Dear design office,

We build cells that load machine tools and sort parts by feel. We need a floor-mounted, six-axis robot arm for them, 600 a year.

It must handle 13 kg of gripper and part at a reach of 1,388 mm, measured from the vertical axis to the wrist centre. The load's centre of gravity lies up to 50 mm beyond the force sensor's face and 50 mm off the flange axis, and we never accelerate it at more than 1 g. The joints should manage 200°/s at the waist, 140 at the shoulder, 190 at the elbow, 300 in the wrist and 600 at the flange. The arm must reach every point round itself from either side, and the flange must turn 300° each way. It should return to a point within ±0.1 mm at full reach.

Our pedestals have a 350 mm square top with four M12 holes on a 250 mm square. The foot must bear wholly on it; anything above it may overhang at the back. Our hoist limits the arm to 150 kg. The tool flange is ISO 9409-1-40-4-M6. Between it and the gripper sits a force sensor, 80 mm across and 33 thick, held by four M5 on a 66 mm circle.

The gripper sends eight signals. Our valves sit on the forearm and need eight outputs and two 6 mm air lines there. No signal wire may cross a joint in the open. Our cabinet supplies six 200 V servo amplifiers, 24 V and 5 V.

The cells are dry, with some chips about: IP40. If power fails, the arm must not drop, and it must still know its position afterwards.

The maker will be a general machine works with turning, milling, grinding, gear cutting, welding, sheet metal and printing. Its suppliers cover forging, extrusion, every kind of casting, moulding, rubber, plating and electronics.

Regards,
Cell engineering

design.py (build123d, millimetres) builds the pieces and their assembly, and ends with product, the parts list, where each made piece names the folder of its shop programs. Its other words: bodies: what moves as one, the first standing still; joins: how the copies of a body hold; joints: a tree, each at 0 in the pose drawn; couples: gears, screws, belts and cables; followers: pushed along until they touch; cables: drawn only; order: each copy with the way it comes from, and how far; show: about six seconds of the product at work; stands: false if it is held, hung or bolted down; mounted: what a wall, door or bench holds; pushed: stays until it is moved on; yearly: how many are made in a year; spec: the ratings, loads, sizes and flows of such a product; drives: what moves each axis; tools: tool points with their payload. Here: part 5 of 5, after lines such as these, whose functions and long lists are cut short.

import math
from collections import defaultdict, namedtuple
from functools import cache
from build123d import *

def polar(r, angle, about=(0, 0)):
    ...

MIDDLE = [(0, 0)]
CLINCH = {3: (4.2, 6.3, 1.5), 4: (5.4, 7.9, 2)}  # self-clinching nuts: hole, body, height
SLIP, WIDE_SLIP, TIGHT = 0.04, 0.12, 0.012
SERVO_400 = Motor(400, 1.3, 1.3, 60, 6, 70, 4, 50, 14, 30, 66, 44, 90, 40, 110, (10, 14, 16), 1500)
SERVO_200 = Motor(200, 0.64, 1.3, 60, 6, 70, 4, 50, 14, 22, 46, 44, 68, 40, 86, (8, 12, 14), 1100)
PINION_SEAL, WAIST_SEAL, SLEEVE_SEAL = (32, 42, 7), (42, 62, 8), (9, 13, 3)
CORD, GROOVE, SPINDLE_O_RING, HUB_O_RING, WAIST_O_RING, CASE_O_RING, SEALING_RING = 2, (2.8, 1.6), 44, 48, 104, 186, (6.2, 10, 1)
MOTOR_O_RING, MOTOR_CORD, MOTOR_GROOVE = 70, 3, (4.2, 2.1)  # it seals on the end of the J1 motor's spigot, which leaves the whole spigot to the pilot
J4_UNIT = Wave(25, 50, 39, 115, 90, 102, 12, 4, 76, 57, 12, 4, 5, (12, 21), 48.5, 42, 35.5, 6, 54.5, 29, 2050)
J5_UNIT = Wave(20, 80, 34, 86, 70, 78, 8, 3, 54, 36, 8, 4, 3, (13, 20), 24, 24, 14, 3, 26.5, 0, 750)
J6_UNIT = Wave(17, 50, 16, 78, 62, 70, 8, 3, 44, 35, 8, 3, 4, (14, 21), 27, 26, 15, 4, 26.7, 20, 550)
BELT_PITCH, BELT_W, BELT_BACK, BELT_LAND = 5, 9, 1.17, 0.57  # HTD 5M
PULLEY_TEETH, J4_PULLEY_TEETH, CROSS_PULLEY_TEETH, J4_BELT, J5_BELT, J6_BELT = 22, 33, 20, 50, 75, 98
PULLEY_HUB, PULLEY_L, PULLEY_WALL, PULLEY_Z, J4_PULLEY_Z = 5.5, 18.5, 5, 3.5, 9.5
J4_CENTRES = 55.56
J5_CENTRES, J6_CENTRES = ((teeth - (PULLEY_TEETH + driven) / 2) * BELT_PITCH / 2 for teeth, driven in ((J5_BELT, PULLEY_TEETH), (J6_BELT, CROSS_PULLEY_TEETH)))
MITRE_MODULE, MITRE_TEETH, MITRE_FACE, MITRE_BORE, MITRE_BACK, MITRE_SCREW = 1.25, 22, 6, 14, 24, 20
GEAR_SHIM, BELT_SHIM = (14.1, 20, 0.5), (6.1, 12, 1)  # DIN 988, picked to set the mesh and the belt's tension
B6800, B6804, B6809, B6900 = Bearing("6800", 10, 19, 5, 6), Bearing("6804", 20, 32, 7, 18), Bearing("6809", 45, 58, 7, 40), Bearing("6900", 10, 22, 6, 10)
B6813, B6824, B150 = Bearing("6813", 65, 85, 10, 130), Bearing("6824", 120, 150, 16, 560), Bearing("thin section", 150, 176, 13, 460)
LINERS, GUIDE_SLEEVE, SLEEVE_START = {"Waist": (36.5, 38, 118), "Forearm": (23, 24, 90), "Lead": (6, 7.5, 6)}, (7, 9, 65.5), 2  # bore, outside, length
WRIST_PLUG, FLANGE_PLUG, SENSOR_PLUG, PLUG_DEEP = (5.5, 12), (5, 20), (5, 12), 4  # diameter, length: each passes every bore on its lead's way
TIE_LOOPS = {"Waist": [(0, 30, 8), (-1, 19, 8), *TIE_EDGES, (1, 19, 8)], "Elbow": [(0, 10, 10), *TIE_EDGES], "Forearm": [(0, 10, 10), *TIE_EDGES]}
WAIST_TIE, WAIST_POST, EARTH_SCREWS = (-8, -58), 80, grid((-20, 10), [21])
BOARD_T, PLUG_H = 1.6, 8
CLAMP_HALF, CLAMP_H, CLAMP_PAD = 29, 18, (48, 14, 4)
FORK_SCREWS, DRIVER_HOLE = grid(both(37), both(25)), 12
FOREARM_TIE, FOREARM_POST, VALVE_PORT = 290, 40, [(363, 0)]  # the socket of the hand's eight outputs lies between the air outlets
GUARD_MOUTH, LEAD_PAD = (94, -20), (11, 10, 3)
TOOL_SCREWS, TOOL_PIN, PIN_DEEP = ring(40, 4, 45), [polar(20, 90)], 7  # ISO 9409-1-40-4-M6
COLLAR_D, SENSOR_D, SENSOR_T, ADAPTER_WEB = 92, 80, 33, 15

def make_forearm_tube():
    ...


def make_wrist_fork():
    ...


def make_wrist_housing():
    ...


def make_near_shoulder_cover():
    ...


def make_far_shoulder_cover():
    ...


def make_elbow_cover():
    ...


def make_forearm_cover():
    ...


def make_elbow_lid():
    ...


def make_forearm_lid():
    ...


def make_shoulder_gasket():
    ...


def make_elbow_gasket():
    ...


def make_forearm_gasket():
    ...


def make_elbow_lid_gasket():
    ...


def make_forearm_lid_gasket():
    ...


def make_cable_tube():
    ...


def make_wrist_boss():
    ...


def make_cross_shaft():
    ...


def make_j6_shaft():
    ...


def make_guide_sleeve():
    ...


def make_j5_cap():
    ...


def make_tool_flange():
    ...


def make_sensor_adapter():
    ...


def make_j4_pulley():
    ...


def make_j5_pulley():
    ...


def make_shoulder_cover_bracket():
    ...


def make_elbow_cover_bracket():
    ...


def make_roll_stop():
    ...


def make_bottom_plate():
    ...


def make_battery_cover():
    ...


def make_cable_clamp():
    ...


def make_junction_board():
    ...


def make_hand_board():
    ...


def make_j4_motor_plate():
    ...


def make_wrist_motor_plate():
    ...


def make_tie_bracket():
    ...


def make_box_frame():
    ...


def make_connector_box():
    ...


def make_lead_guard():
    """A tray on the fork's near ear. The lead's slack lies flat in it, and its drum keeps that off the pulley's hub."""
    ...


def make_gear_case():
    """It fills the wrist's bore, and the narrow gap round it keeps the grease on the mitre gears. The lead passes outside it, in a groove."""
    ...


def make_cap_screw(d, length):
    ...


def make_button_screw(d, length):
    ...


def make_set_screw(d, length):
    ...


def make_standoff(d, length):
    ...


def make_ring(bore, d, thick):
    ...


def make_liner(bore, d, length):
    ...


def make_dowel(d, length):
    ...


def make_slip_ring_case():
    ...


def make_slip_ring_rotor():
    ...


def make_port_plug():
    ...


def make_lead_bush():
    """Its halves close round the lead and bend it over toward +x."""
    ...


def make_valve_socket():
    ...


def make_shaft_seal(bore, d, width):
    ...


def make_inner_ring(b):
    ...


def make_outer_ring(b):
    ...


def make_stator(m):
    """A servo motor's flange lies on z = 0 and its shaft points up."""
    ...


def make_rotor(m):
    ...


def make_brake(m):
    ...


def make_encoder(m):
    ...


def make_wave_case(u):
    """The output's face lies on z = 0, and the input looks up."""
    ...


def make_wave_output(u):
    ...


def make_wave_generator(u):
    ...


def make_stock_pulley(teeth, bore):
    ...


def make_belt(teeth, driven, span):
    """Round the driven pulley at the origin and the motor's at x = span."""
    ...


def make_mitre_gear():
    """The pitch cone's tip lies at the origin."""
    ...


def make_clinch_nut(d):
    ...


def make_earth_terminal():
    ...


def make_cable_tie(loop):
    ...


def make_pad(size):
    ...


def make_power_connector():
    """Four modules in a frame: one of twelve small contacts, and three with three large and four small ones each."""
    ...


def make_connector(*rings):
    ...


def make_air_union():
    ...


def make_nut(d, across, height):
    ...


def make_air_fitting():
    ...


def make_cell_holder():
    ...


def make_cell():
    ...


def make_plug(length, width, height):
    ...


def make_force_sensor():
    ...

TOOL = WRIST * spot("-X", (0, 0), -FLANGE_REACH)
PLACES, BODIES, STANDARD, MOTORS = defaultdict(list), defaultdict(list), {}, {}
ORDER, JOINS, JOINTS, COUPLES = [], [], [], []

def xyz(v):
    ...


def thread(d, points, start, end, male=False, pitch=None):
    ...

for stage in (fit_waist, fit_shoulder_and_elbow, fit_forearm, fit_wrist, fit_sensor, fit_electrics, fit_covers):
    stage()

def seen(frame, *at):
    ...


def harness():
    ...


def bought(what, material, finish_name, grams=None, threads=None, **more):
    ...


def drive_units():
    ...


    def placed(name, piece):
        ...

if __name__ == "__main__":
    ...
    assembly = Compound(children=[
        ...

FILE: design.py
        *placed("Timing pulley", make_stock_pulley(PULLEY_TEETH, SERVO_400.shaft)),  # Timing pulley
        *placed("Set screw M3x4, thread lock", make_set_screw(3, 4)),  # Set screw M3x4, thread lock
        *placed("J4 motor plate", make_j4_motor_plate()),  # J4 motor plate
        *placed("Cap screw M4x10, thread lock", make_cap_screw(4, 10)),  # Cap screw M4x10, thread lock
        *placed("J4 reducer case", make_wave_case(J4_UNIT)),  # J4 reducer case
        *placed("Roll stop", make_roll_stop()),  # Roll stop
        *placed("Cap screw M4x25, thread lock", make_cap_screw(4, 25)),  # Cap screw M4x25, thread lock
        *placed("J4 reducer output", make_wave_output(J4_UNIT)),  # J4 reducer output
        *placed("J4 wave generator", make_wave_generator(J4_UNIT)),  # J4 wave generator
        *placed("J4 pulley", make_j4_pulley()),  # J4 pulley
        *placed("Cap screw M3x10, thread lock", make_cap_screw(3, 10)),  # Cap screw M3x10, thread lock
        *placed("Cap screw M4x16, thread lock", make_cap_screw(4, 16)),  # Cap screw M4x16, thread lock
        *placed("J4 belt", make_belt(J4_BELT, J4_PULLEY_TEETH, J4_CENTRES)),  # J4 belt
        *placed("Forearm tube", make_forearm_tube()),  # Forearm tube
        *placed("Cable tube", make_cable_tube()),  # Cable tube
        *placed("Forearm liner", make_liner(*LINERS["Forearm"])),  # Forearm liner
        *placed("Wrist fork", make_wrist_fork()),  # Wrist fork
        *placed("Hole plug", make_dowel(DRIVER_HOLE + WIDE_SLIP, 6)),  # Hole plug
        *placed("Wrist housing", make_wrist_housing()),  # Wrist housing
        *placed("J5 reducer case", make_wave_case(J5_UNIT)),  # J5 reducer case
        *placed("J5 reducer output", make_wave_output(J5_UNIT)),  # J5 reducer output
        *placed("J5 wave generator", make_wave_generator(J5_UNIT)),  # J5 wave generator
        *placed("Cap screw M3x14, thread lock", make_cap_screw(3, 14)),  # Cap screw M3x14, thread lock
        *placed("J5 pulley", make_j5_pulley()),  # J5 pulley
        *placed("Bearing 6900 outer ring", make_outer_ring(B6900)),  # Bearing 6900 outer ring
        *placed("Bearing 6900 inner ring", make_inner_ring(B6900)),  # Bearing 6900 inner ring
        *placed("J5 cap", make_j5_cap()),  # J5 cap
        *placed("Cap screw M3x20, thread lock", make_cap_screw(3, 20)),  # Cap screw M3x20, thread lock
        *placed("Gear case", make_gear_case()),  # Gear case
        *placed("Gear shim", make_ring(*GEAR_SHIM)),  # Gear shim
        *placed("J6 shaft", make_j6_shaft()),  # J6 shaft
        *placed("Bearing 6804 outer ring", make_outer_ring(B6804)),  # Bearing 6804 outer ring
        *placed("Bearing 6804 inner ring", make_inner_ring(B6804)),  # Bearing 6804 inner ring
        *placed("Mitre gear", make_mitre_gear()),  # Mitre gear
        *placed("J6 reducer case", make_wave_case(J6_UNIT)),  # J6 reducer case
        *placed("J6 reducer output", make_wave_output(J6_UNIT)),  # J6 reducer output
        *placed("J6 wave generator", make_wave_generator(J6_UNIT)),  # J6 wave generator
        *placed("Cap screw M3x12, thread lock", make_cap_screw(3, 12)),  # Cap screw M3x12, thread lock
        *placed("Wrist boss", make_wrist_boss()),  # Wrist boss
        *placed("Lead liner", make_liner(*LINERS["Lead"])),  # Lead liner
        *placed("Bearing 6800 outer ring", make_outer_ring(B6800)),  # Bearing 6800 outer ring
        *placed("Bearing 6800 inner ring", make_inner_ring(B6800)),  # Bearing 6800 inner ring
        *placed("Bearing 6813 outer ring", make_outer_ring(B6813)),  # Bearing 6813 outer ring
        *placed("Bearing 6813 inner ring", make_inner_ring(B6813)),  # Bearing 6813 inner ring
        *placed("Cross shaft", make_cross_shaft()),  # Cross shaft
        *placed("Spacer", make_ring(10.1, 13, 3)),  # Spacer
        *placed("Button screw M3x20, thread lock", make_button_screw(3, 20)),  # Button screw M3x20, thread lock
        *placed("Lead guard", make_lead_guard()),  # Lead guard
        *placed("Lead pad", make_pad(LEAD_PAD)),  # Lead pad
        *placed("Cross pulley", make_stock_pulley(CROSS_PULLEY_TEETH, B6800.bore)),  # Cross pulley
        *placed("Button screw M3x6, thread lock", make_button_screw(3, 6)),  # Button screw M3x6, thread lock
        *placed("Servo 200 W stator", make_stator(SERVO_200)),  # Servo 200 W stator
        *placed("Servo 200 W brake", make_brake(SERVO_200)),  # Servo 200 W brake
        *placed("Servo 200 W encoder", make_encoder(SERVO_200)),  # Servo 200 W encoder
        *placed("Servo 200 W rotor", make_rotor(SERVO_200)),  # Servo 200 W rotor
        *placed("Wrist motor plate", make_wrist_motor_plate()),  # Wrist motor plate
        *placed("J5 belt", make_belt(J5_BELT, PULLEY_TEETH, J5_CENTRES)),  # J5 belt
        *placed("J6 belt", make_belt(J6_BELT, CROSS_PULLEY_TEETH, J6_CENTRES)),  # J6 belt
        *placed("Tool flange", make_tool_flange()),  # Tool flange
        *placed("Guide sleeve", make_guide_sleeve()),  # Guide sleeve

        *placed("Sleeve seal", make_shaft_seal(*SLEEVE_SEAL)),  # Sleeve seal
        *placed("Slip ring case", make_slip_ring_case()),  # Slip ring case
        *placed("Slip ring rotor", make_slip_ring_rotor()),  # Slip ring rotor
        *placed("Dowel", make_dowel(6 + TIGHT, 12)),  # Dowel
        *placed("Sensor adapter", make_sensor_adapter()),  # Sensor adapter
        *placed("Force sensor", make_force_sensor()),  # Force sensor
        *placed("Cap screw M2.5x8, thread lock", make_cap_screw(2.5, 8)),  # Cap screw M2.5x8, thread lock
        *placed("Wrist lead plug", make_dowel(*WRIST_PLUG)),  # Wrist lead plug
        *placed("Flange plug", make_dowel(FLANGE_PLUG[0] + WIDE_SLIP, FLANGE_PLUG[1])),  # Flange plug
        *placed("Sensor plug", make_dowel(*SENSOR_PLUG)),  # Sensor plug
        *placed("Port plug", make_port_plug()),  # Port plug
        *placed("Lead bush", make_lead_bush()),  # Lead bush
        *placed("Tie bracket", make_tie_bracket()),  # Tie bracket
        *placed("Button screw M4x6, thread lock", make_button_screw(4, 6)),  # Button screw M4x6, thread lock
        *placed("Elbow tie", make_cable_tie(TIE_LOOPS["Elbow"])),  # Elbow tie
        *placed("Forearm tie", make_cable_tie(TIE_LOOPS["Forearm"])),  # Forearm tie
        *placed("Button screw M4x8, thread lock", make_button_screw(4, 8)),  # Button screw M4x8, thread lock
        *placed("Waist tie", make_cable_tie(TIE_LOOPS["Waist"])),  # Waist tie
        *placed("Box frame", make_box_frame()),  # Box frame
        *placed("Board post", make_ring(3, CLINCH[3][0], 12)),  # Board post
        *placed("Clinch nut M4", make_clinch_nut(4)),  # Clinch nut M4
        *placed("Earth terminal", make_earth_terminal()),  # Earth terminal
        *placed("Button screw M4x10, thread lock", make_button_screw(4, 10)),  # Button screw M4x10, thread lock
        *placed("Cap screw M5x12, thread lock", make_cap_screw(5, 12)),  # Cap screw M5x12, thread lock
        *placed("Junction board", make_junction_board()),  # Junction board
        *placed("Encoder plug", make_plug(12, 4.5, PLUG_H)),  # Encoder plug
        *placed("Signal plug", make_plug(30, 4.5, PLUG_H)),  # Signal plug
        *placed("Cell plug", make_plug(6, 4.5, PLUG_H)),  # Cell plug
        *placed("Standoff M3x10", make_standoff(3, 10)),  # Standoff M3x10
        *placed("Hand board", make_hand_board()),  # Hand board
        *placed("Hand plug", make_plug(22, 4.5, PLUG_H)),  # Hand plug
        *placed("Force plug", make_plug(10, 4.5, PLUG_H)),  # Force plug
        *placed("Valve socket", make_valve_socket()),  # Valve socket
        *placed("Air fitting", make_air_fitting()),  # Air fitting
        *placed("Standoff M4x18", make_standoff(4, CLAMP_H)),  # Standoff M4x18
        *placed("Standoff M4x40", make_standoff(4, FOREARM_POST)),  # Standoff M4x40
        *placed("Standoff M4x80", make_standoff(4, WAIST_POST)),  # Standoff M4x80
        *placed("Cable clamp", make_cable_clamp()),  # Cable clamp
        *placed("Clamp pad", make_pad(CLAMP_PAD)),  # Clamp pad
        *placed("Connector box", make_connector_box()),  # Connector box
        *placed("Clinch nut M3", make_clinch_nut(3)),  # Clinch nut M3
        *placed("Earth stud", make_dowel(4, 10)),  # Earth stud
        *placed("Earth nut", make_nut(4, 7, 3.2)),  # Earth nut
        *placed("Power connector", make_power_connector()),  # Power connector
        *placed("Signal connector", make_connector((27, 24), (18, 14), (9, 6))),  # Signal connector
        *placed("Air union", make_air_union()),  # Air union
        *placed("Panel nut", make_nut(12, 15, 4)),  # Panel nut
        *placed("Battery cover", make_battery_cover()),  # Battery cover
        *placed("Cell holder", make_cell_holder()),  # Cell holder
        *placed("Backup cell", make_cell()),  # Backup cell
        *placed("Button screw M3x6", make_button_screw(3, 6)),  # Button screw M3x6
        *placed("Bottom plate", make_bottom_plate()),  # Bottom plate
        *placed("Standoff M4x25", make_standoff(4, 25)),  # Standoff M4x25
        *placed("Shoulder cover bracket", make_shoulder_cover_bracket()),  # Shoulder cover bracket
        *placed("Shoulder gasket", make_shoulder_gasket()),  # Shoulder gasket
        *placed("Near shoulder cover", make_near_shoulder_cover()),  # Near shoulder cover
        *placed("Cap screw M4x8, nylon patch", make_cap_screw(4, 8)),  # Cap screw M4x8, nylon patch
        *placed("Button screw M4x25, nylon patch", make_button_screw(4, 25)),  # Button screw M4x25, nylon patch
        *placed("Button screw M4x20, nylon patch", make_button_screw(4, 20)),  # Button screw M4x20, nylon patch
        *placed("Elbow cover bracket", make_elbow_cover_bracket()),  # Elbow cover bracket
        *placed("Elbow gasket", make_elbow_gasket()),  # Elbow gasket
        *placed("Elbow cover", make_elbow_cover()),  # Elbow cover
        *placed("Forearm gasket", make_forearm_gasket()),  # Forearm gasket
        *placed("Forearm cover", make_forearm_cover()),  # Forearm cover
        *placed("Cap screw M3x10, nylon patch", make_cap_screw(3, 10)),  # Cap screw M3x10, nylon patch
        *placed("Far shoulder cover", make_far_shoulder_cover()),  # Far shoulder cover
        *placed("Elbow lid gasket", make_elbow_lid_gasket()),  # Elbow lid gasket
        *placed("Elbow lid", make_elbow_lid()),  # Elbow lid
        *placed("Forearm lid gasket", make_forearm_lid_gasket()),  # Forearm lid gasket
        *placed("Forearm lid", make_forearm_lid()),  # Forearm lid
        *placed("Lead plug", make_plug(9, 7, 16)),  # Lead plug
        *placed("Hand lead plug", make_plug(16, 9, 24)),  # Hand lead plug
    ])

WHITE_PAINT, WHITE_PLASTIC, BOX_PAINT = "#e6e8e6 paint", "#e6e8e6 plastic", "#34363e paint"
MADE = [(("Base", "Shoulder", "Upper arm", "Elbow block", "Forearm tube", "Wrist fork", "Wrist housing"), "aluminium A356", WHITE_PAINT),
        (("Near shoulder cover", "Far shoulder cover", "Elbow cover", "Forearm cover", "Turret lid", "Elbow lid", "Forearm lid"), "ABS", WHITE_PLASTIC),
        (("Shoulder gasket", "Elbow gasket", "Forearm gasket", "Turret lid gasket", "Cheek gasket", "Elbow lid gasket", "Forearm lid gasket"), "foam", "light grey plastic"),
        (("Centre gear", "J1 wheel", "J1 pinion", "Input pinion"), "case-hardening steel 16MnCr5", "steel"),
        (("J6 shaft",), "steel C45", "steel"),
        (("J1 spindle", "Cross shaft", "Cable tube", "Shoulder trunnion", "Elbow trunnion"), "steel C45", "blackened steel"),
        (("Stop pin", "Stop ring", "Roll stop"), "alloy steel 42CrMo4", "blackened steel"),
        (("Guide sleeve",), "stainless steel 304", "stainless steel"),
        (("Tool flange",), "steel C45", "nickel"),
        (("Wrist boss", "J4 pulley", "J5 pulley", "J5 cap"), "aluminium 6061-T6", "aluminium"),
        (("Sensor adapter",), "aluminium 6061-T6", WHITE_PAINT),
        (("Shoulder cover bracket", "Elbow cover bracket", "J4 motor plate", "Wrist motor plate", "Bottom plate"), "mild steel S235", "zinc steel"),
        (("Box frame", "Cable clamp", "Tie bracket"), "steel DC01", "zinc steel"),
        (("Lead guard", "Gear case"), "PA12", "white plastic"),
        (("Connector box", "Battery cover"), "steel DC01", BOX_PAINT),
        (("Junction board", "Hand board"), "FR4", "green plastic")]
# Rated and peak torque at the joint, and top speed. The controller holds the loaded tool to 1 g, which keeps the J4 bearing's tilting moment under its 258 N m.
RATINGS = {"J1": (420, 1000, 234), "J2": (600, 1500, 164), "J3": (245, 612, 219), "J4": (39, 98, 375), "J5": (30, 60, 375), "J6": (11, 30, 720)}

product = {
    "name": "Six-axis industrial robot arm, 13 kg payload",
    "yearly": 600,
    "pieces": {
        **{name: {"folder": name.lower().replace(" ", "_"), "material": material, "finish": look} for names, material, look in MADE for name in names},
        **drive_units(),
        **STANDARD,
        **{f"{axis} belt": bought(f"timing belt HTD 5M, 5 mm pitch, {BELT_W} wide, {teeth} teeth", "rubber", "black rubber", teeth * 0.15, flexible=True)
           for axis, teeth in (("J4", J4_BELT), ("J5", J5_BELT), ("J6", J6_BELT))},
        **{name: bought(f"timing pulley HTD 5M, {teeth} teeth, 9 mm belt, bore {bore}", "aluminium", "aluminium", 30,
                        [{"male": False, "d": 3, "pitch": 0.5, "from": [*polar(bore / 2 + PULLEY_WALL, angle), PULLEY_HUB / 2], "to": [*polar(bore / 2, angle), PULLEY_HUB / 2]} for angle in (0, 90)])
           for name, teeth, bore in (("Timing pulley", PULLEY_TEETH, SERVO_400.shaft), ("Cross pulley", CROSS_PULLEY_TEETH, B6800.bore))},
        "Mitre gear": bought("mitre gear, module 1.25, 22 teeth, bore 14, case hardened, ground Zerol teeth, one of a matched left- and right-hand pair", "hardened steel", "blackened steel", 24,
                             [{"male": False, "d": 3, "pitch": 0.5, "from": [11, 0, MITRE_SCREW], "to": [7, 0, MITRE_SCREW]}]),
        "Key": bought("parallel key DIN6885 A 6 x 6 x 16, steel C45", "steel", "bright steel"),
        "Circlip": bought("shaft circlip DIN 471 45 x 1.75", "spring steel", "blackened steel", flexible=True),
        "Spacer": bought("spacer sleeve 10 x 13 x 3, steel", "steel", "bright steel"),
        "Gear spacer": bought("spacer sleeve 45 x 49 x 9, steel", "steel", "bright steel"),
        "Gear shim": bought("shim ring DIN 988 14 x 20 x 0.5", "steel", "bright steel"),
        "Belt shim": bought("shim ring DIN 988 6 x 12 x 1", "steel", "bright steel"),
        "Ring pin": bought("hardened dowel pin ISO 8734 16 x 24", "hardened steel", "ground steel"),
        "Dowel": {"bought": "ISO2338 6x12"},
        **{f"{name} liner": bought(f"nylon sleeve bush {bore} x {d} x {length}", "PA6", "white plastic") for name, (bore, d, length) in LINERS.items()},
        **{f"{name} O-ring": {"bought": f"ORING {bore}x{CORD}"} for name, bore in (("Spindle", SPINDLE_O_RING), ("Hub", HUB_O_RING), ("Waist", WAIST_O_RING), ("Case", CASE_O_RING))},
        "Motor O-ring": {"bought": f"ORING {MOTOR_O_RING}x{MOTOR_CORD}"},
        "Pinion seal": bought("rotary shaft seal 32 x 42 x 7, type A, FKM", "rubber", "black rubber", 11),
        "Waist seal": bought("rotary shaft seal 42 x 62 x 8, type A, nbr", "rubber", "black rubber", 24),
        "Sleeve seal": bought("rotary shaft seal 9 x 13 x 3, nbr", "rubber", "black rubber"),
        "Stop pad": bought("urethane buffer pad 20 x 15 x 5, 90 Shore A", "rubber", "black rubber"),
        **{f"{axis} wear strip": bought("self-adhesive nylon wear strip, 0.5 thick", "PA6", "white plastic") for axis in ("J2", "J3")},
        "Hole plug": bought("rubber blanking plug for a 12 hole", "rubber", "light grey plastic"),
        **{f"Slip ring {part}": bought("flanged capsule slip ring 15.5 across, 14 ways, 2 A, gold contacts, with a keyed socket in its rotor", "PBT", "black plastic", 5) for part in ("case", "rotor")},
        "Valve socket": bought("panel socket M12x1, 12 way, 30 V 1.5 A", "brass", "nickel", 14, thread(12, MIDDLE, 0, -20, True, 1)),
        "Lead pad": bought("self-adhesive sponge rubber pad 11 x 10 x 3", "foam", "black rubber"),
        "Sealing ring": bought("flat sealing ring DIN 7603 6 x 10 x 1, copper, for M6", "copper", "copper"),
        "Clamp pad": bought("self-adhesive sponge rubber pad 48 x 14 x 4", "foam", "black rubber"),
        **{f"{name} tie": bought("cable tie 4.8 x 200, nylon, 220 N", "PA6", "black plastic", flexible=True) for name in TIE_LOOPS},
        "Earth terminal": bought("crimp ring terminal M4, bare, 1.5-2.5 mm2", "copper, tinned", "tin"),
        "Earth stud": {"bought": "STUD M4x10"},
        "Earth nut": {"bought": "ISO4032 M4"},
        "Board post": {"bought": "STANDOFF M3x12"},
        **{f"Clinch nut M{d}": {"bought": f"CLINCH M{d}"} for d in CLINCH},
        "Buffer": bought("urethane buffer 12 x 16 with M4 stud", "rubber", "black rubber", 4, thread(4, MIDDLE, 0, -7, True)),
        "Grease nipple": bought("grease nipple M6, DIN 71412 A, straight", "steel", "zinc steel", 3, thread(6, MIDDLE, 0, -5.5, True)),
        "Power connector": bought("keyed heavy-duty modular panel connector for motor power, size 16 B, 250 V, 9 contacts of 40 A, 24 of 10 A and 2 for earth", "aluminium", "#a39a86 paint", 330),
        "Signal connector": bought("keyed circular panel connector for signals, 44 way, 50 V", "aluminium", "black paint", 110),
        "Air union": bought("bulkhead push-in union M12x1, 6 mm tube, 10 bar", "brass", "nickel", 18, thread(12, MIDDLE, 0, -12, True, 1)),
        "Panel nut": bought("panel nut M12x1", "brass", "nickel", 3, thread(12, MIDDLE, 0, 4, pitch=1)),
        "Air fitting": bought("compact one-touch air fitting M5, hexagon 10, for 6 mm tube, 10 bar", "brass", "nickel", 7, thread(5, MIDDLE, 0, -4, True)),
        "Lead bush": bought("split right-angle strain relief bush for a 10 hole", "rubber", "black rubber", 1),
        "Port plug": bought("rubber blanking plug for a 20 hole", "rubber", "light grey plastic"),
        "Wrist lead plug": bought("keyed miniature round plug, 14 way, 1 A, 5.5 across", "PBT", "black plastic", 1),
        "Flange plug": bought("keyed miniature round connector, socket and plug, 10 way, 1 A, overmoulded, 5 across", "rubber", "black rubber", 1),
        "Sensor plug": bought("keyed miniature round plug, 4 way, 1 A, 5 across", "PBT", "black plastic", 1),
        "Cell holder": bought("battery holder 3 x AA with spring contacts, each cell on its own lead with a keyed plug", "PP", "black plastic", 24),
        "Backup cell": bought("primary lithium backup cell ER6, AA, 3.6 V", "steel", "purple plastic", 17),
        "Encoder plug": bought("keyed connector, socket and plug, 2 mm pitch, 5 way", "PA6", "white plastic", 1),
        "Signal plug": bought("keyed connector, socket and plug, 2 mm pitch, 14 way", "PA6", "white plastic", 3),
        "Cell plug": bought("keyed connector, socket and plug, 2 mm pitch, 2 way", "PA6", "white plastic", 1),
        "Hand plug": bought("keyed connector, socket and plug, 2 mm pitch, 10 way", "PA6", "white plastic", 2),
        "Force plug": bought("keyed connector, socket and plug, 2 mm pitch, 4 way", "PA6", "white plastic", 1),
        "Lead plug": bought("keyed cable plug, 4 way", "PA6", "white plastic", 2),
        "Hand lead plug": bought("keyed cable plug, 10 way", "PA6", "white plastic", 4),
        "Force sensor": bought("six-axis force sensor 1000 N, 30 N m, 24 V", "stainless steel", "stainless steel", 580, thread(6, TOOL_SCREWS, SENSOR_T, SENSOR_T - 8))},
    "bodies": dict(BODIES),
    # "glue" is retaining compound on seats, tubes and liners, and the adhesive back of a pad. A round plug is pressed home by hand, and pulls off.
    "joins": JOINS,
    "joints": JOINTS,  # J1 to J6 have the controller's ranges; J6 has no hard stop, as it twists no lead
    "couples": COUPLES,
    "followers": [{"joint": "stop ring", "between": ["Stop ring-1", "Shoulder-1"], "pushed": True}],  # it lies on the base, under the shoulder's three ribs
    "drives": [{"joint": axis, "by": MOTORS[axis][3], "rated": rated, "peak": peak, "speed": speed, "brake": True, **({"with": "J5"} if axis == "J6" else {})}
               for axis, (rated, peak, speed) in RATINGS.items()],  # J6 is driven through a shaft on J5's axis, so bending J5 turns it a little
    "tools": [{"on": "Force sensor-1", "at": xyz(seen(TOOL, 0, 0, ADAPTER_WEB + SENSOR_T)), "payload_kg": 13}],
    # Rails. All but the cells' come from the controller's cabinet, whose dual-channel stop circuit cuts the amplifiers and lets the brakes close:
    #   200 V three-phase from six servo amplifiers, by the power connector. Peak: J1 and J2 25 A, J3 15 A, J4 8 A, J5 and J6 4 A.
    #     Rated: 8.5, 4.8, 2.6 and 1.3 A, on ETFE cores of 1.5 mm2 (J1, J2), 0.75 (J3), 0.5 (J4) and 0.25 (J5, J6).
    #   24 V, 3 A for the six brakes, each with its own output: a pair in its motor's cable. The cabinet fuses all of its rails.
    #     In the power connector the nine phases of J1 to J3 have the 40 A contacts; nine more phases and 12 brake cores take 21 of the 24 of 10 A, and the earths end on its frame.
    #   Earth: leads with screws of their own to base, box and shoulder; upper arm, elbow and forearm by the earth cores of their motors.
    #   5 V, 0.6 A for the six encoders: signal connector, junction board, one encoder cable to each motor.
    #   3.6 V, 0.3 mA from the backup cells, each through its own plug, fuse and diode on the junction board, in the encoder cables.
    #   24 V, 0.5 A for the hand's eight inputs and the force sensor: signal connector, hand and force cables, hand board, slip ring; the inputs end in three plugs.
    #   24 V, 0.1 A on each of the hand's eight outputs: signal connector, valve cable, hand board, valve socket.
    #     Encoders (14), inputs (10), outputs (10) and force (4) take 38 of the signal connector's 44 pins.
    "cables": harness(),
    "order": ORDER,
    "show": [{"move": {"J1": 50, "J2": 85, "J3": -45, "J5": 38}, "seconds": 1.5},
             {"move": {"J2": 100, "J3": -48, "J5": 26, "J6": 90}, "seconds": 0.7},
             {"move": {"J1": -45, "J2": 45, "J3": -65, "J4": 90, "J5": -50, "J6": 0}, "seconds": 1.3},
             {"move": {"J1": -145, "J2": 95, "J3": -55, "J4": 0, "J5": 38, "J6": -90}, "seconds": 1.3},
             {"move": {"J1": 0, "J2": 0, "J3": 0, "J5": 0, "J6": 0}, "seconds": 1.5}],
    "stands": False,
    "mounted": ["Base-1"],  # by four M12 floor bolts, which the installer brings
    "spec": {"grams": 130000 + 900,  # the arm, and the force sensor with its adapter
             "ip": 40,
             "loads": [{"on": "Force sensor-1", "newtons": 260, "way": [0, 0, -1]}],  # the payload, speeded up by 1 g
             "mates": [["Base-1", "holes 250"], ["Tool flange-1", "PCD 40"]]}}
